Hello,

We sell toys online under our own label. We want a caged mini drone shaped like a domed flying saucer, for children from eight up, flown indoors. It has no remote. You throw it to start it, it holds its own height over the floor, and it backs away from a hand held about 0.3 m off at its front, rear, left or right. Lights should show which end is the front and when it is charged. Plan for 200,000 a year.

Parcels get thrown about, and afterwards the toy falls every day. Broken blades are what people send back. It should fly on after 1 m falls onto a hard floor, whichever side lands first. A child will catch it in the air, so the blades must not hurt the hand.

To suit our mailer and a small hand it can be at most 125 mm across and 70 mm high. Ready to fly it may weigh 35 g.

It runs on one 3.7 V lithium cell at about 6 W in the air, and we will advertise 0.13 hours of flight, just under 8 minutes. It should recharge within an hour from the Micro USB leads we already stock. Their plug shell is 6.85 x 1.8 mm and the grip is up to 10.6 x 8.5 mm. Toy rules want the battery out of reach without a tool.

We need it at 7 dollars ex works, boxed. I understand that you and your suppliers cover die casting, stamping, turning, board assembly, injection and blow moulding, foam and film cutting, wire harnesses, springs and printing, so choose what suits.

Regards

---

**What it must lift and what it must survive**

The cell follows from the brief: 6 W x 0.13 h = 0.78 Wh, and at 3.7 V that is 211 mAh. I take a 220 mAh pouch of 6.2 g. I budget 27 g ready to fly. The pieces add up to more: bought parts about 16 g, mouldings about 12 g, bare board and the rest over 1 g, so about 29.5 g. That is under the 35 g limit, and each rotor must hold 7.4 g in hover.

A 1 m fall brings 0.0295 x 9.81 x 1 = 0.29 J. Flying into a wall at 2 m/s brings 0.06 J. The fall on the rim's edge sizes the cage, since the blades run just inside it.

**Four fixed rotors, no tilting parts**

Two large coaxial rotors would hover on less power. Inside 125 mm they could be about 110 mm across and sweep 9,500 mm², against 3,850 mm² for four propellers of 35 mm. But to back away from a hand they must tilt, and that needs linkages and actuators that a fall breaks. Four upright rotors steer by speed alone. They stand on the diagonals, 33 mm from the centre and 46.7 mm apart, like hands opposite each other.

Using the full 125 mm for larger propellers gains next to nothing. Cage and frame grow from about 8 to 10.5 g, and hover power goes with weight to the power 1.5 over diameter: 1.085^1.5 / 1.14 = 0.99. So power is no reason to leave 110 mm, which suits a small hand better.

**Motors that the price allows**

Brushless motors last longer, but each needs a three-phase driver. The 7 dollar aim decides for brushed coreless motors, 6 x 15 mm, with one transistor each and the propeller straight on the shaft.

- Full thrust takes 0.78 A x 0.69 mN m/A = 0.54 mN m a rotor, slightly over the 0.5 rated and only in bursts.
- Hover takes about 1.7 A in all from the cell. Torque goes with speed squared, so at 26,500 rpm instead of 32,500 it is 0.54 x 0.66 = 0.36 mN m.
- Thrust is estimated at 12 g a rotor in free air at 3.7 V and 9.7 g at 3.2 V. If the cage takes a tenth, 8.7 g is left on a low cell, 18 % over hover.

Four blocked motors would draw 8.8 A at 3.7 V and 10 A from a full cell at 4.2 V, under the 11 A at which the cell's protection trips. The controller reads each motor's current and stops all four when one has taken over 1.3 A for 0.1 s.

**A cage that gives before the blades do**

A closed shell would choke the rotors, so both halves are lattices. All mouldings are polypropylene. ABS is about a sixth denser, which adds 2 g over 12 g of plastic, and it bends less before it whitens or cracks. Main walls are 0.7 to 0.75 mm.

Blade tips reach 50.5 mm from the centre, and the nearest bar is about 2 mm further out. That bar is the stay that runs from each motor pod to the rim. As a flat strip 3.5 x 1 mm it would be limp. A keel 1.2 mm wide brings the depth at the pod to 2.6 mm and raises the second moment there from 0.29 to 2.8 mm⁴, about ten times. It runs out towards the rim, where the bending is small.

The upper cage snaps on with eight hooks. Each bends 0.55 mm over 4.75 mm of leg, a strain of 1.5 x 0.9 x 0.55 / 4.75² = 3.3 %, under the 4 % or so that polypropylene snaps take repeatedly. Four tongues reach 0.7 mm lower than the hooks, so they line the halves up first.

**Seeing a hand and the floor**

A camera or ultrasonic heads would cost more and weigh more than infrared. Four 3 mm emitters look out at front, rear, left and right, and a fifth looks down. They are pulsed in turn on a 38 kHz carrier, so the controller knows which direction an echo belongs to. Two side receivers can then serve four sides: each looks out on a diagonal, past a motor pod, 45° from two beams. A third receiver looks at the floor from the far end of the belly, 27 mm from its emitter. Black sleeves keep stray light in.

**One stack, four screws**

The body is a tub with the cell, a foam pad, the control board, the frame's deck and a top cover. Snaps would be cheaper, but the battery must need a tool. Four 1.4 x 5 screws enter from below through the tub and reach 3.8 mm, point included, into bosses of the cover, which pass through the deck. The same four screws hold tub, frame, board and cover together. The cover's arms end in caps that keep the motors down in their pods, where six crush ribs grip each can.

The Micro USB socket faces the rear. The ring that ties the pods together is thinned there over 12 mm, so a grip of 10.6 x 8.5 mm passes under it.

**Moulds for 200,000 a year**

At that number every plastic piece is injection moulded. Upper cage, cover and tub open along one axis without slides: the cage's mould halves meet in every window, and the tub's ports are open at the top. Only the lower frame needs slides, for the seats of four emitters and two head lamps. That is cheaper than six loose holders to fit. The board is FR-4, 0.8 mm thick, and the pad is die-cut.

**Wires**

Motor leads rise in a groove of each pod and run under the cover's arms, between fences and a collar that keep them off the screw boss. The front and rear emitters' wires lie in channelled spokes. All end in seven plugs pressed down through the deck's opening, so nothing is soldered in the frame. The cell uses two ways a pole at 2 A each, for 3.2 A at full thrust.

**Assembly and service**

1. Cell, pad and board go into the tub.
2. Motors, emitters and head lamps go into the frame, and the frame onto the tub.
3. Plugs go in, the cell's last, with the switch off.
4. Cover, screws, propellers, then the upper cage.

A broken blade needs only the cage unclipped. With the four screws out, the tub comes off downwards and bares the cell. To unplug the cell the cover must come off, and the propellers before it, as their hubs are wider than the holes in the caps.

**Check against the brief**

- Size: met, 110 mm across and 60 mm high, under your 125 and 70 mm.
- Mass: about 29.5 g by adding up, over my own 27 g budget, and 32 g with the rim at full width. A closer lattice and stronger motors must share the 3 g left. To be weighed.
- Power: 1.7 A x 3.7 V = 6.3 W, slightly over 6 W, and about 7.1 W with the rim at full width, which misses it. More efficient propellers or motors must bring that down, as a closer lattice adds weight. To be tested.
- Flight time: missed. Nine tenths of 220 mAh at 1.7 A lasts 7.0 minutes, and perhaps half a minute less in practice. The cell fills its bay, and a larger one needs a bigger tub and eats into the thrust left on a low cell. Would you advertise a shorter time, set by flying the finished toy?
- Recharge: 220 mAh at 0.3 A is 44 minutes plus the taper at the end. To be tested. If that passes the hour, the charger must be set higher; the cell takes up to 0.44 A.
- Micro USB plug: fits by the sizes, but with under 0.1 mm above the tallest grip, less than a moulding may warp. To be tested, and the ring and rear spoke raised there if a grip rubs.
- Battery behind a tool: met in the model, four screws close the tub. Whether their bosses still hold after the falls is to be tested.
- Lights: met, two red lamps mark the front, and the one on top is red while it charges and goes out when the cell is full.
- Throw start, height hold and a hand at 0.3 m: to be tested. The echo's strength at 45° off a receiver's axis must be worked out first.
- Parcels thrown about: not shown. The box isn't designed yet; it must keep knocks off the rim, and packed toys must be dropped.
- 1 m falls: missed on the rim's edge, to be tested on the other sides, with repeated drops for the daily falls. Stopping 0.29 J within the 2 mm blade gap would take about 140 N, so a landing on the edge may push the rim into a blade. Before release the rim must move out from the blades, within your 125 mm, as far as edge drops show. At the full width that adds 2.5 g, leaves only 9 % of thrust over hover on a low cell, and with the same propellers takes 1.085^1.5 = 1.13 times the hover power: about 7.1 W, and 6.2 minutes of flight.
- Catching hand: missed. Straight above the tips the cage is about 11 mm off the blades, but at its edge only about 4 mm. The lattice below is open, and a finger under the rim or pushed through a window can reach a tip. The blades are light plastic, with about 0.04 J a propeller in hover. Before release the lattice must close up, above and below, until a child's finger can't reach a blade. That adds weight and takes thrust too: with the rim at full width, a second tenth lost to the lattice leaves 9.7 x 0.8 = 7.8 g a rotor on a low cell, under the 8 g of hover, and stronger motors are then needed. Still to be worked out together are the rim's width, the lattice's gaps and motors that lift both within 35 g. None of these changes is in the model yet: it still has the rim at 110 mm, the open lattice and the 6 x 15 mm motors.
- Cost: not costed, so the 7 dollars stay open until parts, assembly and box are priced. Brushed motors, one plastic, three body moulds without slides and the shared screws serve it.

design.py (build123d, millimetres) builds the pieces and their assembly, and ends with product, the parts list, where each made piece names the folder of its shop programs. Its other words: bodies: what moves as one, the first standing still; joins: how the copies of a body hold; joints: a tree, each at 0 in the pose drawn; holds_by: the pair that keeps a setting, or hand, or load; stops: copies that meet at the end of a range; cables: drawn only; order: each copy with the way it comes from, and how far; show: about six seconds of the product at work; yearly: how many are made in a year; spec: the ratings, loads, sizes and flows of such a product; drives: what moves each axis; balances: it walks, flies, swims or balances. Part 1 of 2:

FILE: design.py
"""Caged hand-controlled UFO drone: four rotors in a two-part saucer lattice, steered by infrared echoes."""

from functools import cache
from math import cos, hypot, pi, radians, sin, sqrt, tan

from build123d import *


RADIUS = 55
HEIGHT = 60
WALL = 0.7
DRAFT = 1
SIDES = (0, 90, 180, 270)
DIAGONALS = (45, 135, 225, 315)
UP = (Align.CENTER, Align.CENTER, Align.MIN)
DOWN = (Align.CENTER, Align.CENTER, Align.MAX)
OUT = (Align.MIN, Align.CENTER)

# Upper cage
SKIN = 0.75
DOME_CROWN_R = 30
DOME_KNEE = (12.5, 57.2)
DOME_SIDE_R = 22
DOME_FOOT_R = 20.2
DOME_FOOT_Z = 47.6
SAUCER_R = 46
SAUCER_CREST = 23
SEAM_Z = 29.8
BAND_PARTING_Z = 32.8
SLOT_TOP_Z = 32.5
SLOT_W = 19.8
BROAD_RIB = 3.2
THIN_RIB = 0.75
FLANGE_R = 52.4
WINDOW_CORNER = 0.8
BAYS = [(0, 11.2, ()), (13.1, 19.5, (45,)), (20.9, 27.7, (45,)), (28.7, 34.4, (45,)), (36, 44.1, (30, 60)), (45.8, FLANGE_R, (30, 60))]  # from, to, thin ribs
HOOK_SPREAD = 6.2
HOOK_ANGLES = [side + way * HOOK_SPREAD for side in SIDES for way in (-1, 1)]
HOOK_AT = 52
HOOK_W = 3
HOOK_T = 0.9
HOOK_ROOT_Z = 33.2
HOOK_TIP_Z = 26.8
BARB = 0.6
CATCH_Z = 28.6
CATCH_PLAY = 0.15
EYE_WALL = 0.8
TONGUE_W = 4.8
TONGUE_T = 0.85
TONGUE_L = 3.7
TONGUE_POCKET = (1.1, 5.1, 3.9)  # across, along the rim, deep
LEAD_IN = 0.3
PEG_AT = 53.8
PEG_D = 1
PEG_L = 1.5

# Lower frame
RIM_IN = 53
RIM_WALL_R = 53.6
RIM_FOOT_Z = 25.7
RIM_LIP = 1.4
RIM_LEDGE_Z = 28.8
RIM_PARTING_Z = 29.3
BAR_END_R = 52.6
DECK_Z = 16.8
DECK_UNDER = DECK_Z - WALL
BOWL_FLAT = 36.9
BOWL_R = 20
BOWL_TURN = 28
SPOKE_KNEE = (12.6, 66)  # radius, turn
STAY_KNEE = (16.5, 58)
SPOKE_W = 3.2
CHANNEL_W = 1.8
CHANNEL_H = 0.6
CLIP_AT = (24, 40)
SIDE_CLIP_AT = 44.6
CLIP_GAP = 0.75  # pinches a pair of leads
STAY_W = (4, 2.5)
STAY_T = 1
STAY_END_R = 52.7
KEEL = (1.6, 2.6)  # width, depth at the pod from the stay's upper face
OUTER_RING = (44.2, 45)
POD_RING = (35.3, 36.2)
POD_RING_H = (1.2, 3)  # front and rear arcs, side arcs
BODY_R = 17
OPENING_R = 15.3
OPENING_X = 13.6
ARM_ROOT = (12, 10.4)  # radius, width
ARM_END = (29.5, 6.6)
ROTOR_AT = 33
POD_D = 7.7
POD_BORE = 6.1
POD_GRIP = 5.7  # between the feet of six crush ribs, which open to 5.87, for the 6 mm can
POD_FLOOR = 1.4
POD_FOOT_Z = 4
POD_ROUND = 2.2
POD_BRIDGE = 2.6
DUCT_W = 1.6
DUCT_DEPTH = 0.7
FOOT_D = 2.4
GUIDE_H = 1.6
FENCES = ((18.6, 23.3), (26.6, 28.4))  # along each arm, before and behind the screw's collar
LUG_T = 2.4
LUG_WINDOW = (2.2, 2.9)  # width, height above the lamp's axis
LOOP_X = 17.2
LOOP_AT = 30
LOOP_W = 6.7
LOOP_Z = 12.6
LOOP_BORE = 4.8
LOOP_GRIP = 4.5  # between three crush ribs, for the 4.7 mm lamp
SIDE_LUG_AT = 22.5
SIDE_LUG_W = 5.4
SIDE_LUG_Z = 10.3
HOLDER_W = 6.5
HOLDER_BACK = 46.5
HOLDER_FOOT_Z = 18.2
HOLDER_COLLAR = (49.6, 52)
HOLDER_TIP_Z = 20.5
HOLDER_BORE = 3.6  # squeezes the sleeve's wall by a quarter
EYE_Z = 22.9

# Top cover
COVER_EDGE_Z = 21.6
COVER_TOP_Z = 24.8
ARM_TOP_Z = 21.1
CAP_ROUND = 1.3
RELIEF = 0.35
RELIEF_RINGS = (3.1, 5.6)
SWIRLS = 12
SWIRL_SPAN = (7.4, 15.2)
SWIRL_TURN = 62
SWIRL_W = 1.1
LEAD_WAYS = (9, 90, 171, 248, 270, 292)  # notches in the skirt
PIP = (0.9, 0.2)  # diameter, height: marks the B propellers and their arms

# Battery tub
TUB_FOOT_Z = 4.2
TUB_X = 15
GUSSET_END = 27.8
GUSSET_DEPTH = (7, 1.9)
PORT_W = 9.6
PLUG_W = 12  # room for the grip of a Micro USB plug, 10.6 x 8.5 at most
WELL_W = 4.2
WELL_ANGLES = DIAGONALS[::2]
POST_ANGLES = DIAGONALS[1::2]
POST_AT = 18.2
POST_D = 2.8
PIN_D = 1.1
PIN_HOLE = 1.4
SENSOR_AT = (-6.3, 12.2)  # floor emitter; the receiver lies opposite

# Screws: TAPPING 1.4x5
SCREW_AT = 24.8
SCREW_D = 1.4
SCREW_L = 5
SCREW_HEAD = (2.7, 1.15)
SCREW_PILOT = 1.1
BOSS_D = 2.8
BOSS_HOLE = 3
SCREW_SEAT_Z = DECK_UNDER - 1.2

# Coreless motor 6 x 15, inside
MOTOR_D = 6
MOTOR_L = 15
MOTOR_TOP_Z = 22.5
MOTOR_FOOT_Z = MOTOR_TOP_Z - MOTOR_L
SHAFT_D = 0.8
SHAFT_OUT = 5
NOSE = (2.2, 0.5)
CAN_WALL = 0.25
TUBE = (1.5, 1.9, 10.4)  # bore, outside, depth
BUSH_L = 1.2
MAGNET_D = 4.2
WINDING = (4.5, 5.2)
COMMUTATOR_D = 1.3
END_CAP_L = 2.4
TERMINAL_AT = 1.2
TERMINAL_D = 0.45

# Propeller
PROP_R = 17.5
PROP_PITCH = 25
HUB_D = 3.3
HUB_Z = (23.7, 28.9)
PROP_BORE = 0.75  # 0.05 tight on the shaft
BLADE_Z = 26.4
BLADE_EDGE = 0.2
BLADE_CAMBER = 0.05  # of the width
BLADE_STEEPEST = 30
BLADE = [(0.9, 2, 1), (3, 3.8, 0.95), (6, 5.7, 0.9), (9, 6.1, 0.85), (13, 5.5, 0.8), (15.6, 4.5, 0.75), (16.8, 3.6, 0.7), (PROP_R, 2.2, 0.4)]  # radius, width in plan, thickness
AEROFOIL = [(0, 0), (0.04, 0.5), (0.12, 0.85), (0.3, 1), (0.6, 0.97), (0.8, 0.75), (0.92, 0.38), (1, 0)]  # share of the width from the nose, share of the swell
BLADE_ANGLES = (121, 40, 176, 33)
HANDS = (1, -1, 1, -1)  # 1 turns anticlockwise, seen from above

CELL = (25, 18, 7)
CELL_Z = TUB_FOOT_Z + WALL
CELL_STRIP = 2  # the protection board, beyond the pouch
PAD = (16, 14, 1.6)
PAD_CORNER = 1.5
PAD_HOLE = 6
BOARD_Z = 13
BOARD_T = 0.8
BOARD_TOP = BOARD_Z + BOARD_T
BOARD_R = 15.9
BOARD_X = 13.9
BOARD_TAB = (9.2, 16.7)  # width, end: into each port
BOARD_NOTCH = (5.4, 11.7)  # width, floor: for the cell's leads
EAR_W = 5.4
LEG = 0.45
LEG_HOLE = 0.7
LEG_PITCH = 2.54
LEG_TOP_Z = BOARD_TOP + 0.4
LED_D = 3
LED_FLANGE = (3.8, 1)
LED_L = 5.2
LED_STUB = 2
SLEEVE_D = (3.8, 4.4)
SLEEVE_L = 6.3
SLEEVE_STEP = LED_FLANGE[1] + 0.4
RIM_EMITTER_AT = HOLDER_COLLAR[0] - SLEEVE_STEP
SIDE_EMITTER_AT = SIDE_LUG_AT - SLEEVE_STEP
FLOOR_EMITTER_Z = 8.1
FLOOR_RECEIVER_Z = 7.3
SIDE_RECEIVER_AT = 17.2
SIDE_RECEIVER_Z = 8.6
LEG_BEND = 1.1
LAMP_D = 4.7
LAMP_Z = 22.8
LAMP_H = 4.4
LAMP_FLANGE = (5.7, 1)
USB_Y = 13.25
USB_SHELL = (7.4, 5, 2.45)
USB_MOUTH = (6.9, 1.85)  # Micro USB B standard, for the plug's shell of 6.85 x 1.8
USB_BACK = -1.55
USB_SLOTS = [(3.5, 1.3, 1.15, 0.5, 90), (2.5, -1.4, 0.85, 0.55, 0)]  # x, y, length, width, turn
SWITCH_Y = -14.5
SWITCH_BODY = (6.7, 2.6, 1.4)
SWITCH_LEVER = (1.3, 2.5, 1)
SWITCH_TRAVEL = 1.5
SWITCH_PEGS = (1.5, 0.33, 0.9)  # x, y, hole
EZMATE_PITCH = 1.2  # Molex Pico-EZmate
EZMATE = (1.8, 2, -2.5, 1.4)  # width beyond the ways, back, mouth, height
SUR_PITCH = 0.8  # JST SUR
SUR = (7, 2, 2.3, 3.2)  # six ways: length, width, height, height with the plug
PLUG_GRIP = 0.04
MOTOR_SOCKET_AT = 12.2
CELL_SOCKET_AT = (-8.4, 0)
LIGHT_SOCKETS_Y = (-10.6, 9.3)
LIGHT_WIRE_D = 0.45  # AWG 32
WIRE_D = 0.6  # AWG 30
CELL_WIRE_D = 0.8  # AWG 28, two a pole


def turned(angle, along, across=0, z=0):
    """The point that lies along and across a ray from the centre."""
    a = radians(angle)
    return tuple(round(v, 3) for v in (along * cos(a) - across * sin(a), along * sin(a) + across * cos(a), z))


def lean(height, angle=DRAFT):
    return height * tan(radians(angle))


# ---------------------------------------------------------------- upper cage


def saucer_z(r, inset=0):
    return DOME_FOOT_Z - SAUCER_R + sqrt((SAUCER_R - inset) ** 2 - (r - SAUCER_CREST) ** 2)


def cage_skin(inset, edge):
    """Dome and saucer in section, inset from the outside, from the axis out to the radius edge."""
    knee, foot = (DOME_KNEE[0] - inset * sin(pi / 6), DOME_KNEE[1] - inset * cos(pi / 6)), DOME_FOOT_R - inset * 0.65
    with BuildLine() as skin:
        RadiusArc((0, HEIGHT - inset), knee, DOME_CROWN_R - inset)
        RadiusArc(knee, (foot, saucer_z(foot, inset)), DOME_SIDE_R - inset)
        RadiusArc((foot, saucer_z(foot, inset)), (edge, saucer_z(edge, inset)), SAUCER_R - inset)
    return skin.line


def cage_windows():
    with BuildSketch() as windows:
        for inner, outer, ribs in BAYS:
            with BuildSketch() as bay:
                Circle(outer)
                if inner:
                    Circle(inner, mode=Mode.SUBTRACT)
                with PolarLocations(0, 2, 0, 180):
                    Rectangle(2 * RADIUS, BROAD_RIB, mode=Mode.SUBTRACT)
                for angle in ribs:
                    with PolarLocations(0, 2, angle, 180):
                        Rectangle(2 * RADIUS, THIN_RIB, mode=Mode.SUBTRACT)
                fillet(bay.vertices(), WINDOW_CORNER)
    return windows.sketch


def flange_plane():
    """The middle of the skin above the hooks and tongues."""
    r = PEG_AT - 0.5
    return Plane((r, 0, saucer_z(r, SKIN / 2)), z_dir=(r - SAUCER_CREST, 0, saucer_z(r, SKIN / 2) - DOME_FOOT_Z + SAUCER_R))


def prong(rows):
    """A ruled bar through rows of (height, inner radius, outer radius, width)."""
    with BuildPart() as bar:
        for z, inner, outer, width in rows:
            with BuildSketch(Plane.XY.offset(z)):
                with Locations((inner, 0)):
                    Rectangle(outer - inner, width, align=OUT)
        loft(ruled=True)
    return bar.part


def hook():
    """A leg behind the tab, tied to the band at its root. Its barb faces the centre; the head tapers on all sides, by 24 degrees at the barb."""
    shoulder, back, top = CATCH_Z - CATCH_PLAY, HOOK_AT + HOOK_T, saucer_z(HOOK_AT)
    with BuildPart() as leg:
        add(prong([(HOOK_TIP_Z, HOOK_AT + 0.05, back - 0.2, HOOK_W - 1), (shoulder - 0.2, HOOK_AT - BARB, back, HOOK_W), (shoulder, HOOK_AT - BARB, back, HOOK_W)]))
        add(prong([(shoulder, HOOK_AT, back, HOOK_W), (top, HOOK_AT + 0.1, back + 0.1, HOOK_W + 0.2)]))
        add(prong([(HOOK_ROOT_Z, back - 0.1, RADIUS - SKIN / 2, HOOK_T), (top, back - 0.1, RADIUS - SKIN / 2, HOOK_T + 0.1)]))
        split(bisect_by=flange_plane(), keep=Keep.BOTTOM)
    return leg.part


def tongue():
    """A pad on the tab, between two hooks. It runs on into the lower rim, finds it before the hooks do, and keeps it from being pinched off them."""
    inner, outer, tip = PEG_AT - TONGUE_T / 2, PEG_AT + TONGUE_T / 2, SEAM_Z - TONGUE_L
    with BuildPart() as pad:
        add(prong([(tip, inner + 0.25, outer - 0.25, TONGUE_W - 1.4), (tip + 0.8, inner + 0.03, outer - 0.03, TONGUE_W - 0.06), (SEAM_Z, inner, outer, TONGUE_W)]))
        add(prong([(SEAM_Z, inner, RADIUS - SKIN / 2, TONGUE_W), (saucer_z(HOOK_AT), inner - 0.1, RADIUS - SKIN / 2, TONGUE_W + 0.2)]))
        split(bisect_by=flange_plane(), keep=Keep.BOTTOM)
    return pad.part


@cache
def make_upper_cage():
    shoulder, inside = RADIUS - 0.1, RADIUS - SKIN - 0.05
    with BuildPart() as cage:
        with BuildSketch(Plane.XZ):
            with BuildLine():
                add(cage_skin(0, shoulder))
                add(cage_skin(SKIN, inside - 0.05))
                Line((0, HEIGHT), (0, HEIGHT - SKIN))
                Polyline((shoulder, saucer_z(shoulder)), (RADIUS, BAND_PARTING_Z), (RADIUS - 0.05, SEAM_Z), (inside + 0.03, SEAM_Z), (inside - 0.05, saucer_z(inside - 0.05, SKIN)))
            make_face()
        revolve()
        extrude(cage_windows(), amount=HEIGHT + 1, mode=Mode.SUBTRACT)
        # Eight slots in the band leave a tab at each side and on each diagonal
        with BuildSketch(*[Plane.YZ.rotated((0, 0, 22.5 + 45 * k)).offset(FLANGE_R) for k in range(8)]):
            with Locations((0, SLOT_TOP_Z)):
                RectangleRounded(SLOT_W, 4, 0.6, align=(Align.CENTER, Align.MAX))
        extrude(amount=4, mode=Mode.SUBTRACT)
        with Locations(*[Rot(0, 0, a) for a in HOOK_ANGLES]):
            add(hook())
        with PolarLocations(0, 4):
            add(tongue())
        # A rib behind each diagonal tab ends in a locating peg
        with Locations((0, 0, SEAM_Z)), PolarLocations(PEG_AT, 4, 45):
            Cone(0.65, 0.75, saucer_z(PEG_AT, SKIN / 2) - SEAM_Z - 0.2, align=UP)
            Cone(PEG_D / 2 - 0.2, PEG_D / 2, PEG_L, align=DOWN)
    return cage.part


# ---------------------------------------------------------------- lower frame


def bowl_points(drop, knee=SPOKE_KNEE):
    """Where the bowl's floor, its wide arc and its knee end, on a line that runs drop under the bars' upper face."""
    r, a, b = knee[0], radians(BOWL_TURN), radians(knee[1])
    centre = (BOWL_FLAT + (BOWL_R - r) * sin(a), DECK_Z + BOWL_R - (BOWL_R - r) * cos(a))
    return [(BOWL_FLAT, DECK_Z - drop), *((centre[0] + (r + drop) * sin(t), centre[1] - (r + drop) * cos(t)) for t in (a, b))]


def bowl_line(drop, start, knee=SPOKE_KNEE):
    flat, bend, end = bowl_points(drop, knee)
    with BuildLine() as line:
        Line((start, DECK_Z - drop), flat)
        RadiusArc(flat, bend, -(BOWL_R + drop))
        RadiusArc(bend, end, -(knee[0] + drop))
    return line.line


def lattice(plan, above, below, start=BODY_R - 1, draft=0, knee=SPOKE_KNEE, inner=BAR_END_R):
    """Bars of that plan, as seen at the seam, which follow the bowl up to the rim and end there, outside the radius inner."""
    outer = RIM_WALL_R + WALL / 2
    with BuildPart() as bars:
        with BuildSketch(Plane.XZ):
            with BuildLine():
                add(bowl_line(-above, start, knee))
                add(bowl_line(below, start, knee))
                Line((start, DECK_Z + above), (start, DECK_Z - below))
                Polyline(bowl_points(-above, knee)[-1], (inner, RIM_FOOT_Z + 0.7 + 2.5 * above), (inner + 0.05, SEAM_Z - 0.2), (outer + 0.05, SEAM_Z - 0.2), (outer, RIM_FOOT_Z + 0.3), bowl_points(below, knee)[-1])
            make_face()
        revolve()
        extrude(Pos(0, 0, SEAM_Z) * plan, amount=DECK_Z - SEAM_Z - 3, taper=draft, mode=Mode.INTERSECT)
    return bars.part


def spoke_plan(width, gap=0):
    """Front and rear spokes end in the emitter holders. The side spokes run bare to the rim: their emitters hang under their roots."""
    with BuildSketch() as plan:
        Rectangle(2 * RADIUS, width)
        Rectangle(width, 2 * HOLDER_BACK + 1)
        if gap:
            Rectangle(2 * RADIUS, gap, mode=Mode.SUBTRACT)
            Rectangle(gap, 2 * RADIUS, mode=Mode.SUBTRACT)
    return plan.sketch


def clip_plan():
    with BuildSketch() as plan:
        with Locations(*[(0, way * r) for r in CLIP_AT for way in (-1, 1)]):
            Rectangle(SPOKE_W - 0.4, 1.6)
            Rectangle(CLIP_GAP, 2, mode=Mode.SUBTRACT)
        with PolarLocations(SIDE_CLIP_AT, 2):
            Rectangle(1.2, SPOKE_W - 0.4)
    return plan.sketch


def stay_plan():
    root, end = STAY_W
    with BuildSketch() as plan:
        with PolarLocations(0, 4, 45):
            Polygon((ROTOR_AT + 2, -root / 2), (RADIUS + 1, -end / 2), (RADIUS + 1, end / 2), (ROTOR_AT + 2, root / 2), align=None)
    return plan.sketch


def keel():
    """The rib under a stay: deep at the pod, where a knock on the rim bends the stay most, and running out at the rim."""
    start, foot, end = ROTOR_AT + 2, DECK_Z - KEEL[1], (RIM_WALL_R + WALL - 0.05, RIM_FOOT_Z + 0.1)
    with BuildPart() as rib:
        with BuildSketch(Plane.XZ):
            with BuildLine():
                add(bowl_line(STAY_T / 2, start, STAY_KNEE))
                Polyline((start, DECK_Z - STAY_T / 2), (start, foot), (BOWL_FLAT, foot))
                TangentArc((BOWL_FLAT, foot), end, tangent=(1, 0))
                Polyline(end, (RIM_WALL_R - 0.1, end[1]), bowl_points(STAY_T / 2, STAY_KNEE)[-1])
            make_face()
        extrude(amount=KEEL[0], both=True)
        with BuildSketch(Plane.XY.offset(SEAM_Z)):
            Rectangle(2 * RADIUS, KEEL[0])
        extrude(amount=foot - 1 - SEAM_Z, taper=0.8, mode=Mode.INTERSECT)
    return rib.part


def ring_plan(inner, outer):
    with BuildSketch() as plan:
        Circle(outer)
        Circle(inner, mode=Mode.SUBTRACT)
    return plan.sketch


def arm_width(r):
    return ARM_ROOT[1] + (ARM_END[1] - ARM_ROOT[1]) * (r - ARM_ROOT[0]) / (ARM_END[0] - ARM_ROOT[0])


def pod_cup(inset):
    """The pod's outside about its own axis, or a surface inset from it."""
    r, foot = POD_D / 2 - inset, POD_FOOT_Z + inset
    with BuildPart() as cup:
        with BuildSketch(Plane.XZ) as section:
            Polygon((0, foot), (r - 0.05, foot), (r + 0.09, DECK_Z), (0, DECK_Z), align=None)
            fillet(section.vertices().group_by(Axis.Y)[0].sort_by(Axis.X)[-1], POD_ROUND - inset)
        revolve()
    return cup.part


def pod_duct(inset):
    """The swelling on the pod's inner side in which the leads rise."""
    with BuildPart() as duct:
        with BuildSketch(Plane.XY.offset(DECK_Z)):
            RectangleRounded(POD_BORE / 2 + DUCT_DEPTH + WALL + 0.15 - inset, DUCT_W + 2 * (WALL + 0.15 - inset), 0.7 - inset, align=(Align.MAX, Align.CENTER))
        extrude(amount=MOTOR_FOOT_Z - DECK_Z + inset, taper=0.6)
    return duct.part


def pod_room():
    """Motor seat with its ledge and crush ribs, lead duct, and a cooling window on each side of the foot."""
    floor, r = POD_FOOT_Z + POD_FLOOR, POD_BORE / 2
    with BuildPart(mode=Mode.PRIVATE) as rib:
        with BuildSketch(Plane.XY.offset(MOTOR_FOOT_Z)):
            with Locations((POD_GRIP / 2, 0)):
                Rectangle(0.8, 0.55, align=OUT)
        extrude(amount=DECK_Z - MOTOR_FOOT_Z, taper=0.6)
        # Lead-in
        split(bisect_by=Plane((r + 0.1, 0, DECK_Z - 0.4), z_dir=(-4, 0, 1)), keep=Keep.BOTTOM)
    with BuildPart() as room:
        with BuildSketch(Plane.XZ):
            with BuildLine():
                Polyline((r - 0.4, MOTOR_FOOT_Z), (r, MOTOR_FOOT_Z), (r + lean(MOTOR_L, 0.6), MOTOR_TOP_Z), (0, MOTOR_TOP_Z), (0, floor), (1.6, floor))
                RadiusArc((1.6, floor), (r - 0.4, MOTOR_FOOT_Z), -2.9)
            make_face()
        revolve()
        with PolarLocations(0, 6, 30):
            add(rib.part, mode=Mode.SUBTRACT)
        with BuildSketch(Plane.XY.offset(MOTOR_FOOT_Z)):
            Circle(r - 0.5)
            Rectangle(POD_BRIDGE - 0.1, POD_D, mode=Mode.SUBTRACT)
        extrude(amount=POD_FOOT_Z - MOTOR_FOOT_Z - 0.2, taper=2)
        with BuildSketch(Plane.XY.offset(POD_FOOT_Z)):
            with Locations((-r - DUCT_DEPTH, 0)):
                Rectangle(DUCT_DEPTH + 1.2, DUCT_W, align=OUT)
        extrude(amount=DECK_Z + 2 - POD_FOOT_Z, taper=-0.6)
        # Under the duct the leads' bend lies open
        with Locations((-r, 0, MOTOR_FOOT_Z)):
            Box(DUCT_DEPTH + WALL, DUCT_W, MOTOR_FOOT_Z - POD_FOOT_Z, align=(Align.MAX, Align.CENTER, Align.MAX))
    return room.part


def pod():
    with BuildPart() as body:
        add(pod_cup(0))
        add(pod_duct(0))
        Cone(FOOT_D / 2 - 0.1, FOOT_D / 2 + 0.03, POD_FOOT_Z + 0.3, align=UP)
        fillet(body.edges().group_by(Axis.Z)[0], 0.7)
    return body.part


def holder_profile():
    with BuildSketch(Plane.XZ) as profile:
        Polygon((HOLDER_BACK, HOLDER_FOOT_Z), (HOLDER_COLLAR[0], HOLDER_TIP_Z - 1.2), (RADIUS - 0.3, HOLDER_TIP_Z), (RADIUS - 0.05, SEAM_Z - 0.1), (BAR_END_R + 0.05, SEAM_Z - 0.1),
                (BAR_END_R, EYE_Z + 2.7), (HOLDER_COLLAR[0], EYE_Z + 2.7), (HOLDER_BACK, HOLDER_FOOT_Z + 1.9), align=None)
    return profile.sketch


def holder():
    """Two cheeks and a brow under the rim, with a collar for the emitter's sleeve; it looks along +x."""
    with BuildPart() as body:
        extrude(holder_profile(), amount=HOLDER_W, both=True)
        with BuildSketch(Plane.XY.offset(SEAM_Z)):
            Rectangle(2 * RADIUS + 2, HOLDER_W + 0.15)
        extrude(amount=HOLDER_FOOT_Z - SEAM_Z - 1, taper=0.7, mode=Mode.INTERSECT)
        add([holder_cradle(), holder_mouth()], mode=Mode.SUBTRACT)
    return body.part


def holder_cradle(more=0):
    """The open pocket behind the collar, in which the emitter is laid."""
    with BuildPart() as cradle:
        with BuildSketch(Plane.XZ):
            Polygon((HOLDER_BACK - 0.5, HOLDER_FOOT_Z + WALL - more), (HOLDER_COLLAR[0] + more, HOLDER_TIP_Z - 0.35 - more), (HOLDER_COLLAR[0] + 0.12 + more, SEAM_Z), (HOLDER_BACK - 0.5, SEAM_Z), align=None)
        extrude(amount=HOLDER_W, both=True)
        with BuildSketch(Plane.XY.offset(SEAM_Z)):
            Rectangle(2 * RADIUS, SLEEVE_D[1] + 0.4 + 2 * more)
        extrude(amount=HOLDER_FOOT_Z - SEAM_Z - 1, taper=0.7, mode=Mode.INTERSECT)
    return cradle.part


def holder_mouth(end=RADIUS + 1):
    """The collar's bore, which grips the sleeve, and the arch between the cheeks in front of it."""
    back, front = HOLDER_COLLAR
    arch = SLEEVE_D[0] / 2 + 0.2
    with BuildPart() as mouth:
        with BuildSketch(Plane.YZ.offset(front)):
            Polygon((-HOLDER_W / 2 + 0.4, HOLDER_TIP_Z - 1), (HOLDER_W / 2 - 0.4, HOLDER_TIP_Z - 1), (arch, EYE_Z), (-arch, EYE_Z), align=None)
            with Locations((0, EYE_Z)):
                Circle(arch)
        extrude(amount=end - front)
        with BuildSketch(Plane.YZ.offset(back)):
            with Locations((0, EYE_Z)):
                Circle(HOLDER_BORE / 2)
        extrude(amount=front - back)
    return mouth.part


def side_brow():
    """The block at the end of a side spoke that takes a tongue of the cage, as the holders' brows do."""
    return prong([(SEAM_Z - TONGUE_POCKET[2] - WALL, BAR_END_R - 0.1, RADIUS - 0.15, HOLDER_W + 0.03), (SEAM_Z - 0.1, BAR_END_R - 0.05, RADIUS - 0.1, HOLDER_W + 0.15)])


def tongue_pocket(more=0):
    """Cores out a brow from the seam."""
    across, along, depth = TONGUE_POCKET
    rows = ((SEAM_Z - depth - more, more - lean(depth, 0.7)), (SEAM_Z - LEAD_IN, more), (SEAM_Z, more + LEAD_IN * 0.7))
    return prong([(z, PEG_AT - across / 2 - wider, PEG_AT + across / 2 + wider, along + 2 * wider) for z, wider in rows])


def eye_frames():
    """On each side of a brow, the bar under which a barb catches, on two cheeks that lean on the rim's wall."""
    inner = HOOK_AT - 0.05 - EYE_WALL
    with BuildPart(mode=Mode.PRIVATE) as eye:
        with BuildSketch(Plane.XZ):
            Polygon((inner, SEAM_Z), (inner, CATCH_Z), (inner + EYE_WALL, CATCH_Z), (RIM_WALL_R + 0.2, HOOK_TIP_Z - 0.2), (RIM_WALL_R + 0.2, SEAM_Z), align=None)
        extrude(amount=HOOK_W / 2 + 0.15 + EYE_WALL, both=True)
    with BuildPart() as pair:
        with Locations(Rot(0, 0, HOOK_SPREAD), Rot(0, 0, -HOOK_SPREAD)):
            add(eye.part)
        Box(2 * RADIUS, HOLDER_W, HEIGHT, align=UP, mode=Mode.SUBTRACT)
    return pair.part


def eye_window():
    return prong([(z, HOOK_AT - 0.05 - wider, RIM_WALL_R - 0.07 + wider, HOOK_W + 0.3 + 2 * wider) for z, wider in ((RIM_FOOT_Z, 0), (SEAM_Z - LEAD_IN, 0), (SEAM_Z, LEAD_IN))])


def lug(at, z, width):
    """A U-shaped lamp holder that hangs from the deck's level, with its back at the radius at; it looks along +x."""
    foot = z - width / 2
    with BuildPart() as plate:
        with BuildSketch(Plane.XY.offset(DECK_Z)):
            with Locations((at - lean(DECK_Z - z, 0.6), 0)):
                Rectangle(LUG_T + 2 * lean(DECK_Z - z, 0.6), width + 1, align=OUT)
        extrude(amount=foot - 1 - DECK_Z, taper=0.6)
        with BuildSketch(Plane.YZ.offset(at)) as outline:
            Polygon((-width / 2 - 0.05, DECK_Z), (-width / 2 + 0.05, foot), (width / 2 - 0.05, foot), (width / 2 + 0.05, DECK_Z), align=None)
            fillet(outline.vertices().group_by(Axis.Y)[0], width / 2 - 0.2)
        extrude(amount=LUG_T + 1, both=True, mode=Mode.INTERSECT)
    return plate.part


def lug_hole(at, z, bore, grip=0, length=LUG_T + 0.3):
    """The lamp's seat, with crush ribs if it has no soft sleeve, and the window above it that lets the seat spring."""
    with BuildPart() as hole:
        with BuildSketch(Plane.YZ.offset(at - 0.3)):
            with Locations((0, z)):
                Circle(bore / 2)
                Rectangle(*LUG_WINDOW, align=(Align.CENTER, Align.MIN))
                if grip:
                    with PolarLocations(grip / 2, 3, 30):
                        Rectangle(0.5, 0.5, align=OUT, mode=Mode.SUBTRACT)
        extrude(amount=length + 0.3)
    return hole.part


def loop_places():
    """The two head lamps beside the front pods look straight ahead, the way the mould's slides draw."""
    return [Pos(side * LOOP_X, 0) * Rot(0, 0, 270) for side in (-1, 1)]


def loop_web(side):
    """Ties a head lamp's lug to its pod; side 1 is the right one."""
    with BuildPart() as web:
        with BuildSketch(Plane.XY.offset(DECK_Z)):
            SlotCenterPoint((side * (LOOP_X + 4.4), 1.7 - LOOP_AT), (side * (LOOP_X + 3.4), -0.7 - LOOP_AT), 1.3)
        extrude(amount=LOOP_Z - LOOP_BORE / 2 - DECK_Z, taper=DRAFT)
    return web.part


def lead_guides():
    """A collar keeps a motor's leads off the screw boss. Fences keep them from under the cover's walls, pinch them against the collar, and locate the cover."""
    edge = lambda r: arm_width(r) / 2 - WALL - 0.12
    with BuildPart() as guides:
        with BuildSketch(Plane.XY.offset(DECK_Z)):
            for start, end in FENCES:
                Polygon((start, edge(start) - WALL - 0.1), (end, edge(end) - WALL - 0.1), (end, edge(end)), (start, edge(start)), align=None)
            mirror(about=Plane.XZ)
        extrude(amount=GUIDE_H, taper=3)
        with Locations((SCREW_AT, 0, DECK_Z)):
            Cone(BOSS_HOLE / 2 + WALL, BOSS_HOLE / 2 + WALL - 0.03, GUIDE_H, align=UP)
    return guides.part


@cache
def make_lower_frame():
    with BuildPart() as frame:
        # Rim
        with BuildSketch(Plane.XZ) as rim:
            Polygon((RIM_WALL_R, RIM_FOOT_Z), (RIM_WALL_R + WALL, RIM_FOOT_Z), (RIM_WALL_R + WALL + 0.05, SEAM_Z - RIM_LIP), (RADIUS - 0.05, SEAM_Z - RIM_LIP), (RADIUS, RIM_PARTING_Z), (RADIUS - 0.05, SEAM_Z),
                    (RIM_IN, SEAM_Z), (RIM_IN, RIM_LEDGE_Z), (RIM_WALL_R - 0.05, RIM_LEDGE_Z), align=None)
        revolve()
        # Deck under the cover, with its four arms
        with BuildSketch(Plane.XY.offset(DECK_UNDER)):
            Circle(BODY_R)
            with PolarLocations(0, 4, 45):
                Polygon(*[(r, way * arm_width(r) / 2) for r, way in ((ARM_ROOT[0], -1), (ROTOR_AT, -1), (ROTOR_AT, 1), (ARM_ROOT[0], 1))], align=None)
            with BuildSketch(mode=Mode.SUBTRACT):
                Circle(OPENING_R)
                Rectangle(2 * OPENING_X, 2 * BODY_R, mode=Mode.INTERSECT)
        extrude(amount=WALL)
        with PolarLocations(0, 4, 45):
            add(lead_guides())
        # Channelled spokes and the outer ring
        add(lattice(spoke_plan(SPOKE_W), 0, WALL))
        add(lattice(spoke_plan(SPOKE_W, CHANNEL_W), CHANNEL_H, WALL, BODY_R + 0.4))
        add(lattice(clip_plan(), CHANNEL_H + 0.4, WALL / 2))
        add(lattice(ring_plan(*OUTER_RING), 0.35, 0.45))
        # The stays sweep wide of the blades' tips, and a keel under each holds the rim off them in a knock
        add(lattice(stay_plan(), 0, STAY_T, draft=0.8, knee=STAY_KNEE, inner=STAY_END_R))
        with PolarLocations(0, 4, 45):
            add(keel())
        # The ring through the pods is deep at the sides, and shallow where plug and finger pass
        with BuildSketch(Plane.XY.offset(DECK_Z)):
            add(ring_plan(*POD_RING))
        extrude(amount=-POD_RING_H[0])
        with Locations((0, POD_RING[0], DECK_UNDER)):
            Box(PLUG_W, 4, 2, align=DOWN, mode=Mode.SUBTRACT)
        with BuildSketch(Plane.XY.offset(DECK_Z)):
            add(ring_plan(*POD_RING))
            Rectangle(2 * RADIUS, 2 * POD_RING[0] * sin(pi / 4), mode=Mode.INTERSECT)
        extrude(amount=-POD_RING_H[1])
        # Lugs for the two head lamps
        add([loop_web(1), loop_web(-1)])
        with Locations(*loop_places()):
            add(lug(LOOP_AT, LOOP_Z, LOOP_W))
            add(lug_hole(LOOP_AT, LOOP_Z, LOOP_BORE, LOOP_GRIP), mode=Mode.SUBTRACT)
        # The left and right emitters hang low enough to shine out under the deep ring
        with PolarLocations(0, 2):
            add(lug(SIDE_LUG_AT, SIDE_LUG_Z, SIDE_LUG_W))
            add(lug_hole(SIDE_LUG_AT, SIDE_LUG_Z, HOLDER_BORE), mode=Mode.SUBTRACT)
            add(side_brow())
        with PolarLocations(ROTOR_AT, 4, 45):
            add(pod())
            add(pod_room(), mode=Mode.SUBTRACT)
        with PolarLocations(0, 2, 90):
            add(holder())
        # An eye for each of the upper cage's hooks, pockets for its tongues and sockets for its pegs
        with PolarLocations(0, 4):
            add(eye_frames())
            add(tongue_pocket(), mode=Mode.SUBTRACT)
        with Locations(*[Rot(0, 0, a) for a in HOOK_ANGLES]):
            add(eye_window(), mode=Mode.SUBTRACT)
        with Locations((0, 0, SEAM_Z - 0.3)), PolarLocations(PEG_AT, 4, 45):
            Cone(0.85, 1, SEAM_Z - RIM_FOOT_Z - 0.6, align=DOWN)
        with Locations((0, 0, SEAM_Z)), PolarLocations(PEG_AT, 4, 45):
            CounterSinkHole(PEG_D / 2 + 0.05, PEG_D / 2 + 0.2, PEG_L + 1.2, 60)
        # Hollow bosses press the board onto the tub's posts
        with Locations((0, 0, DECK_UNDER)), PolarLocations(POST_AT, 4, 45):
            Cone(POST_D / 2, POST_D / 2 + 0.05, DECK_UNDER - BOARD_TOP, align=DOWN)
        with Locations((0, 0, DECK_Z)), PolarLocations(POST_AT, 4, 45):
            Hole(PIN_HOLE / 2, 4)
        with Locations((0, 0, DECK_Z + GUIDE_H)), PolarLocations(SCREW_AT, 4, 45):
            CounterSinkHole(BOSS_HOLE / 2, BOSS_HOLE / 2 + 0.15, GUIDE_H + 1, 60)
        # Flaps close the tub's two ports above the board's tabs
        with BuildSketch(Plane.XY.offset(DECK_UNDER)):
            add(ring_plan(BODY_R - WALL - 0.05, BODY_R - 0.05))
            Rectangle(PORT_W - 0.3, 2 * RADIUS, mode=Mode.INTERSECT)
        extrude(amount=BOARD_TOP + 0.1 - DECK_UNDER)
    return frame.part


# ---------------------------------------------------------------- top cover and tub


def trough(r, width, base, depth, corner, inset):
    """An arm's section across x = r: open side at the height base, closed side depth above it (below, if negative)."""
    way = 1 if depth > 0 else -1
    half, deep = width / 2 - inset, abs(depth) - inset
    with BuildSketch(Plane.YZ.offset(r)) as section:
        Polygon((-half, base), (half, base), (half - lean(deep, 4), base + way * deep), (lean(deep, 4) - half, base + way * deep), align=None)
        fillet(section.vertices().group_by(Axis.Y)[-1 if depth > 0 else 0], corner - inset)
    return section.sketch


def cover_dome(inset):
    edge, rise = BODY_R - 0.25, COVER_TOP_Z - COVER_EDGE_Z
    crown = (edge**2 + rise**2) / (2 * rise) - inset
    shoulder = (edge - inset, COVER_TOP_Z - inset - crown + sqrt(crown**2 - (edge - inset) ** 2))
    with BuildPart() as dome:
        with BuildSketch(Plane.XZ) as section:
            with BuildLine():
                Polyline((0, COVER_TOP_Z - inset), (0, DECK_Z), (BODY_R - inset, DECK_Z), shoulder)
                RadiusArc((0, COVER_TOP_Z - inset), shoulder, crown)
            make_face()
            fillet(section.vertices().sort_by_distance((*shoulder, 0))[0], 1.1 - inset)
        revolve()
    return dome.part


def cover_arm(inset):
    with BuildPart() as arm:
        loft([trough(r, arm_width(r), DECK_Z, ARM_TOP_Z - DECK_Z, 1.2, inset) for r in (ARM_ROOT[0], ROTOR_AT - 1)], ruled=True)
        with Locations((ROTOR_AT, 0, DECK_Z)):
            Cone(POD_D / 2 + 0.1 - inset, POD_D / 2 + 0.02 - inset, MOTOR_TOP_Z + WALL - DECK_Z - inset, align=UP)
        fillet(arm.edges().group_by(Axis.Z)[-1], max(CAP_ROUND - 1.4 * inset, 0.3))
    return arm.part


def cover_body(inset):
    """The cover as one solid, inset from its outside."""
    with BuildPart() as body:
        add(cover_dome(inset))
        with PolarLocations(0, 4, 45):
            add(cover_arm(inset))
    return body.part


def cover_relief():
    """Two rings round the lamp, and a whirl of vanes."""
    inner, outer = SWIRL_SPAN
    with BuildPart() as relief:
        with BuildSketch() as vane:
            with BuildLine():
                ThreePointArc(*[turned(-SWIRL_TURN * k, inner + (outer - inner) * k)[:2] for k in (0, 0.5, 1)])
                offset(amount=SWIRL_W / 2)
            make_face()
        with BuildSketch():
            with PolarLocations(0, SWIRLS):
                add(vane.sketch)
            for r in RELIEF_RINGS:
                add(ring_plan(r, r + SWIRL_W - 0.2))
        extrude(amount=COVER_TOP_Z + 1)
        add(cover_dome(-RELIEF), mode=Mode.INTERSECT)
    return relief.part


def wire_notches():
    with BuildPart() as notches:
        with Locations(*[Rot(0, 0, a) * Pos(BODY_R, 0, DECK_Z) for a in LEAD_WAYS]):
            Box(3, CHANNEL_W, 1, align=UP)
    return notches.part


@cache
def make_top_cover():
    with BuildPart() as cover:
        add(cover_body(0))
        add(cover_relief())
        add(cover_body(WALL), mode=Mode.SUBTRACT)
        # Screw bosses reach through the deck's collars
        with Locations((0, 0, DECK_UNDER + LEAD_IN)), PolarLocations(SCREW_AT, 4, 45):
            Cone(BOSS_D / 2, BOSS_D / 2 + 0.04, ARM_TOP_Z - WALL / 2 - DECK_UNDER - LEAD_IN, align=UP)
            Cone(BOSS_D / 2 - 0.2, BOSS_D / 2, LEAD_IN, align=DOWN)
        with Locations((0, 0, DECK_UNDER)), PolarLocations(SCREW_AT, 4, 45):
            Cylinder(SCREW_PILOT / 2, ARM_TOP_Z - WALL - DECK_UNDER + 0.05, align=UP, mode=Mode.SUBTRACT)
        with Locations((0, 0, COVER_TOP_Z + 1)):
            Hole(LAMP_D / 2 + 0.15, 4)
            with PolarLocations(ROTOR_AT, 4, 45):
                Hole(NOSE[0] / 2 + 0.4, 5)
        add(wire_notches(), mode=Mode.SUBTRACT)
        with Locations(*[turned(a, ARM_END[0] - 2, 0, ARM_TOP_Z) for a, hand in zip(DIAGONALS, HANDS) if hand > 0]):
            Cone(PIP[0] / 2, PIP[0] / 2 - 0.1, PIP[1], align=UP)
    return cover.part


def tub_body(inset):
    """The tub as one solid, inset from its outside: a round pan with two flats, and a gusset under each arm."""
    depth = lambda r: GUSSET_DEPTH[0] + (GUSSET_DEPTH[1] - GUSSET_DEPTH[0]) * (r - ARM_ROOT[0]) / (GUSSET_END - ARM_ROOT[0])
    with BuildPart(mode=Mode.PRIVATE) as gusset:
        loft([trough(r, arm_width(r), DECK_UNDER, -depth(r), 1.2, inset) for r in (ARM_ROOT[0], GUSSET_END - inset)], ruled=True)
    with BuildPart() as body:
        with BuildSketch(Plane.XY.offset(DECK_UNDER)) as plan:
            Circle(BODY_R - inset)
            Rectangle(2 * (TUB_X - inset), 3 * BODY_R, mode=Mode.INTERSECT)
            fillet(plan.vertices(), 2.5 - inset)
        extrude(amount=TUB_FOOT_Z + inset - DECK_UNDER, taper=DRAFT)
        fillet(body.edges().group_by(Axis.Z)[0], 1.1 - inset)
        with PolarLocations(0, 4, 45):
            add(gusset.part)
        if inset:
            # A column stays round each screw's well
            with BuildSketch(Plane.XY.offset(DECK_UNDER)), PolarLocations(SCREW_AT + 2, 4, 45):
                SlotCenterToCenter(4, SCREW_HEAD[0] + 0.1 + 2 * inset)
            extrude(amount=-GUSSET_DEPTH[0], taper=-DRAFT, mode=Mode.SUBTRACT)
    return body.part


def tub_notches():
    """Ports for the socket (rear) and the switch (front), and a well through two gussets, down which the side receivers pass."""
    with BuildPart() as notches:
        for angle, height in ((90, USB_SHELL[2]), (270, SWITCH_BODY[2])):
            foot = BOARD_Z - height - 0.4
            with BuildSketch(Plane.YZ.rotated((0, 0, angle)).offset(BODY_R - 2)):
                Polygon((-PORT_W / 2 + 0.1, foot), (PORT_W / 2 - 0.1, foot), (PORT_W / 2, DECK_UNDER), (-PORT_W / 2, DECK_UNDER), align=None)
            extrude(amount=3)
        with BuildSketch(Plane.XY.offset(SIDE_RECEIVER_Z - 0.5)):
            with PolarLocations(SIDE_RECEIVER_AT + LED_L / 2 - 1.3, 2, WELL_ANGLES[0]):
                RectangleRounded(LED_L + 2.9, WELL_W, 1)
        extrude(amount=BOARD_Z + 1 - SIDE_RECEIVER_Z, taper=-0.6)
    return notches.part


@cache
def make_battery_tub():
    sensors = [(way * SENSOR_AT[0], way * SENSOR_AT[1]) for way in (1, -1)]
    with BuildPart(mode=Mode.PRIVATE) as post:
        with Locations((POST_AT, 0, BOARD_Z)):
            Cone(POST_D / 2 - 0.2, POST_D / 2 - 0.25, 2.4, align=DOWN)
            Cone(PIN_D / 2, PIN_D / 2 - 0.08, BOARD_T + 1.4, align=UP)
        add(Rot(0, 0, -45) * tub_body(WALL / 2), mode=Mode.INTERSECT)
    with BuildPart(mode=Mode.PRIVATE) as sill:
        with Locations((POST_AT + 0.6, 0, BOARD_Z)):
            Box(4.4, WELL_W + 2 * WALL + 0.1, 2.4, align=DOWN)
        add(Rot(0, 0, -45) * tub_body(WALL / 2), mode=Mode.INTERSECT)
    with BuildPart() as tub:
        add(tub_body(0))
        add(tub_body(WALL), mode=Mode.SUBTRACT)
        # Two posts with pins and the sills of the two wells carry the board
        with PolarLocations(0, 2, POST_ANGLES[0]):
            add(post.part)
        with PolarLocations(0, 2, WELL_ANGLES[0]):
            add(sill.part)
        add(tub_notches(), mode=Mode.SUBTRACT)
        # Collars guide the floor sensors; with two ribs they keep the cell in place
        with Locations((0, 0, CELL_Z - 0.1)):
            with Locations(*sensors):
                Cylinder(SLEEVE_D[0] / 2 + 0.1 + WALL, 1.3, align=UP)
            with Locations(*[(-way * 3, -way * (CELL[1] / 2 + 0.5 + WALL / 2)) for way in (1, -1)]):
                Box(8, WALL, 2.4, align=UP)
        with Locations((0, 0, CELL_Z + 1.5)), Locations(*sensors):
            Hole(SLEEVE_D[0] / 2 + 0.1, 3)
        with Locations((0, 0, SCREW_SEAT_Z)), PolarLocations(SCREW_AT, 4, 45):
            Cylinder(SCREW_HEAD[0] / 2 + 0.15, 5, align=DOWN, mode=Mode.SUBTRACT)
            Cylinder(SCREW_D / 2 + 0.1, 2, align=UP, mode=Mode.SUBTRACT)
    return tub.part


# ---------------------------------------------------------------- propellers


def blade_slope(r, hand):
    return hand * min(PROP_PITCH / (2 * pi * r), tan(radians(BLADE_STEEPEST)))


def blade_line(r, width, thick, hand, way):
    """Points from a blade's nose to its tail, on its back (way 1), its middle surface (0) or its face (-1)."""
    slope, middle = blade_slope(r, hand), BLADE_Z - HUB_Z[0]
    rows = [(hand * width * (0.5 - u), 4 * u * (1 - u) * BLADE_CAMBER * width + way * (BLADE_EDGE + swell * (thick - BLADE_EDGE)) / 2) for u, swell in AEROFOIL]
    return [(y, middle + slope * y + up * hypot(1, slope)) for y, up in rows]


def propeller(hand):
    """Two cambered blades of even pitch, flatter at the root, with a round nose and a fine tail; the hub's underside lies on z = 0."""
    middle, height = BLADE_Z - HUB_Z[0], HUB_Z[1] - HUB_Z[0]
    with BuildPart(mode=Mode.PRIVATE) as blade:
        for row in BLADE:
            back, face = (blade_line(*row, hand, way) for way in (1, -1))
            with BuildSketch(Plane.YZ.offset(row[0])):
                with BuildLine():
                    Spline(*face)
                    Line(face[-1], back[-1])
                    Spline(*back[::-1])
                    Line(back[0], face[0])
                make_face()
        loft()
        if hand > 0:
            r, _, thick = BLADE[2]
            with Locations((r, *blade_line(*BLADE[2], hand, 0)[3])):
                Cone(PIP[0] / 2, PIP[0] / 2 - 0.1, thick / 2 + PIP[1] + 0.15, align=UP)
    with BuildPart() as prop:
        with BuildSketch(Plane.XZ) as hub:
            Polygon((0, 0), (HUB_D / 2 - 0.1, 0), (HUB_D / 2, middle), (HUB_D / 2 - 0.05, height), (0, height), align=None)
            fillet(hub.vertices().group_by(Axis.Y)[-1].sort_by(Axis.X)[-1], 0.9)
        revolve()
        with PolarLocations(0, 2):
            add(blade.part)
        Cylinder(PROP_BORE / 2, MOTOR_TOP_Z + SHAFT_OUT - HUB_Z[0], align=UP, mode=Mode.SUBTRACT)
        Cone(PROP_BORE / 2 + 0.25, PROP_BORE / 2, 0.3, align=UP, mode=Mode.SUBTRACT)
    return prop.part


@cache
def make_propeller_a():
    return propeller(-1)


@cache
def make_propeller_b():
    return propeller(1)


# ---------------------------------------------------------------- bought parts


def make_motor_can():
    """Front face on z = 0. The drawn can carries the tube for the bushes and the magnet."""
    bore, outside, depth = TUBE
    with BuildPart() as can:
        Cylinder(MOTOR_D / 2, MOTOR_L, align=DOWN)
        fillet(can.edges().group_by(Axis.Z)[-1], 0.4)
        Cylinder(NOSE[0] / 2, NOSE[1], align=UP)
        with Locations((0, 0, -0.4)):
            Cylinder(MOTOR_D / 2 - CAN_WALL, MOTOR_L, align=DOWN, mode=Mode.SUBTRACT)
        Cylinder(outside / 2, depth, align=DOWN)
        Hole(bore / 2)
    return can.part


def make_motor_bush():
    with BuildPart() as bush:
        Cylinder(TUBE[0] / 2, BUSH_L, align=UP)
        Hole(SHAFT_D / 2 + 0.02)
    return bush.part


def make_motor_magnet():
    with BuildPart() as magnet:
        with Locations((0, 0, -1)):
            Cylinder(MAGNET_D / 2, TUBE[2] - 1.2, align=DOWN)
        Hole(TUBE[1] / 2)
    return magnet.part


def make_motor_shaft():
    with BuildPart() as shaft:
        with Locations((0, 0, SHAFT_OUT)):
            Cylinder(SHAFT_D / 2, SHAFT_OUT + MOTOR_L - 1.05, align=DOWN)
        chamfer(shaft.edges().group_by(Axis.Z)[-1], 0.1)
    return shaft.part


def make_motor_winding():
    """The hollow winding on its disc, with the commutator behind it."""
    disc = -TUBE[2] - 0.1
    with BuildPart() as winding:
        with BuildSketch(Plane.XZ):
            Polygon((WINDING[0] / 2, -1), (WINDING[0] / 2, disc), (SHAFT_D / 2, disc), (SHAFT_D / 2, 1.3 - MOTOR_L), (COMMUTATOR_D / 2, 1.3 - MOTOR_L), (COMMUTATOR_D / 2, disc - 1.2), (WINDING[1] / 2, disc - 1.2), (WINDING[1] / 2, -1), align=None)
        revolve()
    return winding.part


def make_motor_end_cap():
    with BuildPart() as cap:
        with Locations((0, 0, 0.4 - MOTOR_L)):
            Cylinder(MOTOR_D / 2 - CAN_WALL, END_CAP_L, align=UP)
        with Locations((0, 0, 1 - MOTOR_L)):
            Cylinder(MOTOR_D / 2 - 0.8, END_CAP_L, align=UP, mode=Mode.SUBTRACT)
        with Locations((0, TERMINAL_AT, 1 - MOTOR_L), (0, -TERMINAL_AT, 1 - MOTOR_L)):
            Hole(TERMINAL_D / 2, 1)
    return cap.part


def make_motor_brush():
    """A terminal pin through the end cap, with the leaf that rides on the commutator."""
    with BuildPart() as brush:
        with Locations((0, TERMINAL_AT, 0.2 - MOTOR_L)):
            Cylinder(TERMINAL_D / 2, 2.1, align=UP)
        with Locations((COMMUTATOR_D / 2, -0.6, 1.6 - MOTOR_L)):
            Box(0.1, TERMINAL_AT + 0.6, 0.6, align=(Align.MIN,) * 3)
        with Locations((0, TERMINAL_AT - 0.1, 1.6 - MOTOR_L)):
            Box(COMMUTATOR_D / 2, 0.1, 0.6, align=(Align.MIN,) * 3)
    return brush.part

def infrared_lamp(legs, count=2):
    """A 3 mm package, for emitters and receiver alike: flange on z = 0, lens toward +z."""
    with BuildPart() as led:
        Cylinder(LED_D / 2, LED_L, align=UP)
        fillet(led.edges().group_by(Axis.Z)[-1], LED_D / 2 - 0.1)
        Cylinder(LED_FLANGE[0] / 2, LED_FLANGE[1], align=UP)
        with GridLocations(LEG_PITCH / (count - 1), 0, count, 1):
            Box(LEG, LEG, legs, align=DOWN)
    return led.part


def make_rim_emitter():
    return infrared_lamp(LED_STUB)


def make_side_emitter():
    return infrared_lamp(LED_STUB)


def make_floor_emitter():
    return infrared_lamp(LEG_TOP_Z - FLOOR_EMITTER_Z)


def make_receiver():
    return infrared_lamp(LEG_TOP_Z - FLOOR_RECEIVER_Z, 3)


def make_side_receiver():
    """Its legs are bent toward +y, up to the board."""
    with BuildPart() as receiver:
        add(infrared_lamp(LEG_BEND + LEG / 2, 3))
        with Locations((0, 0, -LEG_BEND)), GridLocations(LEG_PITCH / 2, 0, 3, 1):
            Box(LEG, LEG_TOP_Z - SIDE_RECEIVER_Z, LEG, align=(Align.CENTER, Align.MIN, Align.CENTER))
    return receiver.part


def make_sleeve():
    """Heat-shrink, as it sits on an emitter; the lens lies 1.1 behind its mouth. Its tail is pinched shut round the legs against stray light."""
    with BuildPart() as sleeve:
        with BuildSketch(Plane.XZ):
            Polygon((LED_FLANGE[0] / 2, -0.6), (SLEEVE_D[1] / 2, -0.6), (SLEEVE_D[1] / 2, SLEEVE_STEP), (SLEEVE_D[0] / 2, SLEEVE_STEP), (SLEEVE_D[0] / 2, SLEEVE_L), (LED_D / 2, SLEEVE_L), (LED_D / 2, LED_FLANGE[1]), (LED_FLANGE[0] / 2, LED_FLANGE[1]), align=None)
        revolve()
    return sleeve.part


def straw_hat(legs, count):
    """A squat lamp: flange on z = 0, lens toward +z."""
    with BuildPart() as lamp:
        Cylinder(LAMP_D / 2, LAMP_H, align=UP)
        fillet(lamp.edges().group_by(Axis.Z)[-1], 1.2)
        Cylinder(LAMP_FLANGE[0] / 2, LAMP_FLANGE[1], align=UP)
        with GridLocations(0, LEG_PITCH / (count - 1), 1, count):
            Box(LEG, LEG, legs, align=DOWN)
    return lamp.part


def make_lamp():
    return straw_hat(LAMP_Z - BOARD_Z, 3)


def make_head_lamp():
    return straw_hat(LED_STUB, 2)


def ezmate_plug(ways, tight=PLUG_GRIP):
    """It is pressed in from above, and its wires leave toward -y. A rib on each side keys it and holds it by friction."""
    _, back, mouth, height = EZMATE
    width = ways * EZMATE_PITCH + 0.4
    with BuildPart() as plug:
        with BuildSketch(Plane.XY.offset(0.3)):
            with Locations((0, back - 0.6)):
                Rectangle(width, back - mouth - 0.9, align=(Align.CENTER, Align.MAX))
            with Locations((0, mouth + 1.5)):
                Rectangle(width + 0.6 + tight, 0.8)
        extrude(amount=height - 0.15)
    return plug.part


def ezmate_socket(ways):
    rim, back, mouth, height = EZMATE
    with BuildPart() as socket:
        with Locations((0, (back + mouth) / 2)):
            Box(ways * EZMATE_PITCH + rim, back - mouth, height, align=UP)
        add(ezmate_plug(ways, 0), mode=Mode.SUBTRACT)
        with Locations((0, mouth, 0.55)):
            Box(ways * EZMATE_PITCH, 1, height, align=UP, mode=Mode.SUBTRACT)
    return socket.part


def make_motor_socket():
    return ezmate_socket(2)


def make_motor_plug():
    return ezmate_plug(2)


def make_cell_socket():
    return ezmate_socket(4)


def make_cell_plug():
    return ezmate_plug(4)


def make_light_plug(tight=PLUG_GRIP):
    """Its wires leave upward. Two cut corners key it."""
    length, width, height, mated = SUR
    with BuildPart() as plug:
        with BuildSketch(Plane.XY.offset(0.6)) as nose:
            Rectangle(length - 1.2 + tight, width - 0.7)
            chamfer(nose.vertices().group_by(Axis.Y)[0], 0.4)
        extrude(amount=height - 0.6)
        with Locations((0, 0, height)):
            Box(length, width - 0.5, mated - height, align=UP)
    return plug.part


def make_light_socket():
    with BuildPart() as socket:
        Box(*SUR[:3], align=UP)
        add(make_light_plug(0), mode=Mode.SUBTRACT)
    return socket.part


def make_usb_socket():
    """It hangs under z = 0, its mouth toward +y."""
    width, length, height = USB_SHELL
    with BuildPart() as socket:
        with BuildSketch(Plane.XZ.offset(-USB_BACK)) as shell:
            Rectangle(width, height, align=(Align.CENTER, Align.MAX))
            chamfer(shell.vertices().group_by(Axis.Y)[-1], 0.8)
        extrude(amount=-length)
        with BuildSketch(Plane.XZ.offset(-USB_BACK - length)) as mouth:
            with Locations((0, -height / 2)):
                Rectangle(*USB_MOUTH)
            chamfer(mouth.vertices().group_by(Axis.Y)[-1], 0.7)
            with Locations((0, -height / 2 - 0.25)):
                Rectangle(5, 0.6, mode=Mode.SUBTRACT)
        extrude(amount=3.6, mode=Mode.SUBTRACT)
        for x, y, *_ in USB_SLOTS:
            with Locations((x, y + 0.1, -0.85), (-x, y + 0.1, -0.85)):
                Box(0.25, 0.3, 0.85 + BOARD_T, align=UP)
    return socket.part


def make_switch_body():
    """It hangs under z = 0, its lever toward -y."""
    length, width, height = SWITCH_BODY
    with BuildPart() as body:
        with Locations((0, -0.3)):
            Box(length, width, height, align=DOWN)
        with Locations((0, -0.3 - width / 2, -height / 2)):
            Box(SWITCH_LEVER[0] + SWITCH_TRAVEL, 1, SWITCH_LEVER[2] + 0.1, mode=Mode.SUBTRACT)
        with Locations((0, -0.6, -height / 2)):
            Box(SWITCH_LEVER[0] + SWITCH_TRAVEL + 1, 1.1, SWITCH_LEVER[2] + 0.1, mode=Mode.SUBTRACT)
        with Locations((0, -SWITCH_PEGS[1])), GridLocations(2 * SWITCH_PEGS[0], 0, 2, 1):
            Cylinder(SWITCH_PEGS[2] / 2 - 0.07, 0.5, align=UP)
    return body.part


def make_switch_lever():
    with BuildPart() as lever:
        with Locations((0, -0.6, -SWITCH_BODY[2] / 2)):
            Box(SWITCH_LEVER[0], SWITCH_LEVER[1] + 1, SWITCH_LEVER[2], align=(Align.CENTER, Align.MAX, Align.CENTER))
            Box(SWITCH_LEVER[0] + 0.9, 1, SWITCH_LEVER[2])
    return lever.part


def make_cell():
    """A foil pouch on z = 0; the protection strip lies under tape at its +x end."""
    length, width, thick = CELL
    with BuildPart() as cell:
        with Locations((-CELL_STRIP / 2, 0)):
            Box(length, width, thick, align=UP)
        fillet(cell.edges(), 1.2)
        with Locations(((length + CELL_STRIP) / 2, 0, 1)):
            Box(CELL_STRIP + 1, width - 2.6, 3.4, align=(Align.MAX, Align.CENTER, Align.MIN))
    return cell.part


def make_screw():
    with BuildPart() as screw:
        Cylinder(SCREW_HEAD[0] / 2, SCREW_HEAD[1], align=UP)
        fillet(screw.edges().group_by(Axis.Z)[-1], 0.5)
        with Locations((0, 0, SCREW_HEAD[1])), PolarLocations(0, 2, 0, 180):
            Box(1.5, 0.35, 0.6, align=DOWN, mode=Mode.SUBTRACT)
        Cylinder(SCREW_D / 2, SCREW_L - 1.1, align=DOWN)
        with Locations((0, 0, -SCREW_L)):
            Cone(0.15, SCREW_D / 2, 1.1, align=UP)
    return screw.part


# ---------------------------------------------------------------- board and pad


def board_outline():
    with BuildSketch() as outline:
        Circle(BOARD_R)
        Rectangle(2 * BOARD_X, 2 * BOARD_R + 1, mode=Mode.INTERSECT)
        with PolarLocations(0, 2, 45, 180):
            SlotCenterToCenter(2 * POST_AT, EAR_W)
        fillet([v for v in outline.vertices() if abs(abs(v.X) - abs(v.Y)) < EAR_W and hypot(v.X, v.Y) < BOARD_R + 0.1], 0.6)
        RectangleRounded(BOARD_TAB[0], 2 * BOARD_TAB[1], 0.4)
        fillet([v for v in outline.vertices() if abs(abs(v.X) - BOARD_TAB[0] / 2) < 0.01 and hypot(v.X, v.Y) < BOARD_R + 0.1], 0.5)
        with Locations((-BOARD_NOTCH[1], 0)):
            RectangleRounded(4, BOARD_NOTCH[0], 0.6, align=(Align.MAX, Align.CENTER), mode=Mode.SUBTRACT)
    return outline.sketch


def leg_holes():
    """The holes of the parts that stand off the board on their legs."""
    three = (-LEG_PITCH / 2, 0, LEG_PITCH / 2)
    return {
        "lamp": [(0, k) for k in three],
        "floor emitter": [(SENSOR_AT[0] + k, SENSOR_AT[1]) for k in three[::2]],
        "floor receiver": [(k - SENSOR_AT[0], -SENSOR_AT[1]) for k in three],
        **{name: [turned(a, SIDE_RECEIVER_AT - LEG_BEND, k)[:2] for k in three] for name, a in zip(("rear receiver", "front receiver"), WELL_ANGLES)},
    }


@cache
def make_control_board():
    with BuildPart() as board:
        with BuildSketch():
            add(board_outline())
            with PolarLocations(POST_AT, 2, POST_ANGLES[0]):
                Circle(PIN_HOLE / 2, mode=Mode.SUBTRACT)
            with Locations(*sum(leg_holes().values(), [])):
                Circle(LEG_HOLE / 2, mode=Mode.SUBTRACT)
            for x, y, length, width, turn in USB_SLOTS:
                with Locations((x, USB_Y + y), (-x, USB_Y + y)):
                    SlotOverall(length, width, rotation=turn, mode=Mode.SUBTRACT)
            with Locations((0, SWITCH_Y - SWITCH_PEGS[1])), GridLocations(2 * SWITCH_PEGS[0], 0, 2, 1):
                Circle(SWITCH_PEGS[2] / 2, mode=Mode.SUBTRACT)
        extrude(amount=BOARD_T)
    return board.part


def make_cell_pad():
    """Foam, at its free thickness; cell and board squeeze it by 30 %. Its hole clears the lamp's solder joints."""
    with BuildPart() as pad:
        with BuildSketch():
            RectangleRounded(PAD[0], PAD[1], PAD_CORNER)
            Circle(PAD_HOLE / 2, mode=Mode.SUBTRACT)
        extrude(amount=PAD[2])
    return pad.part
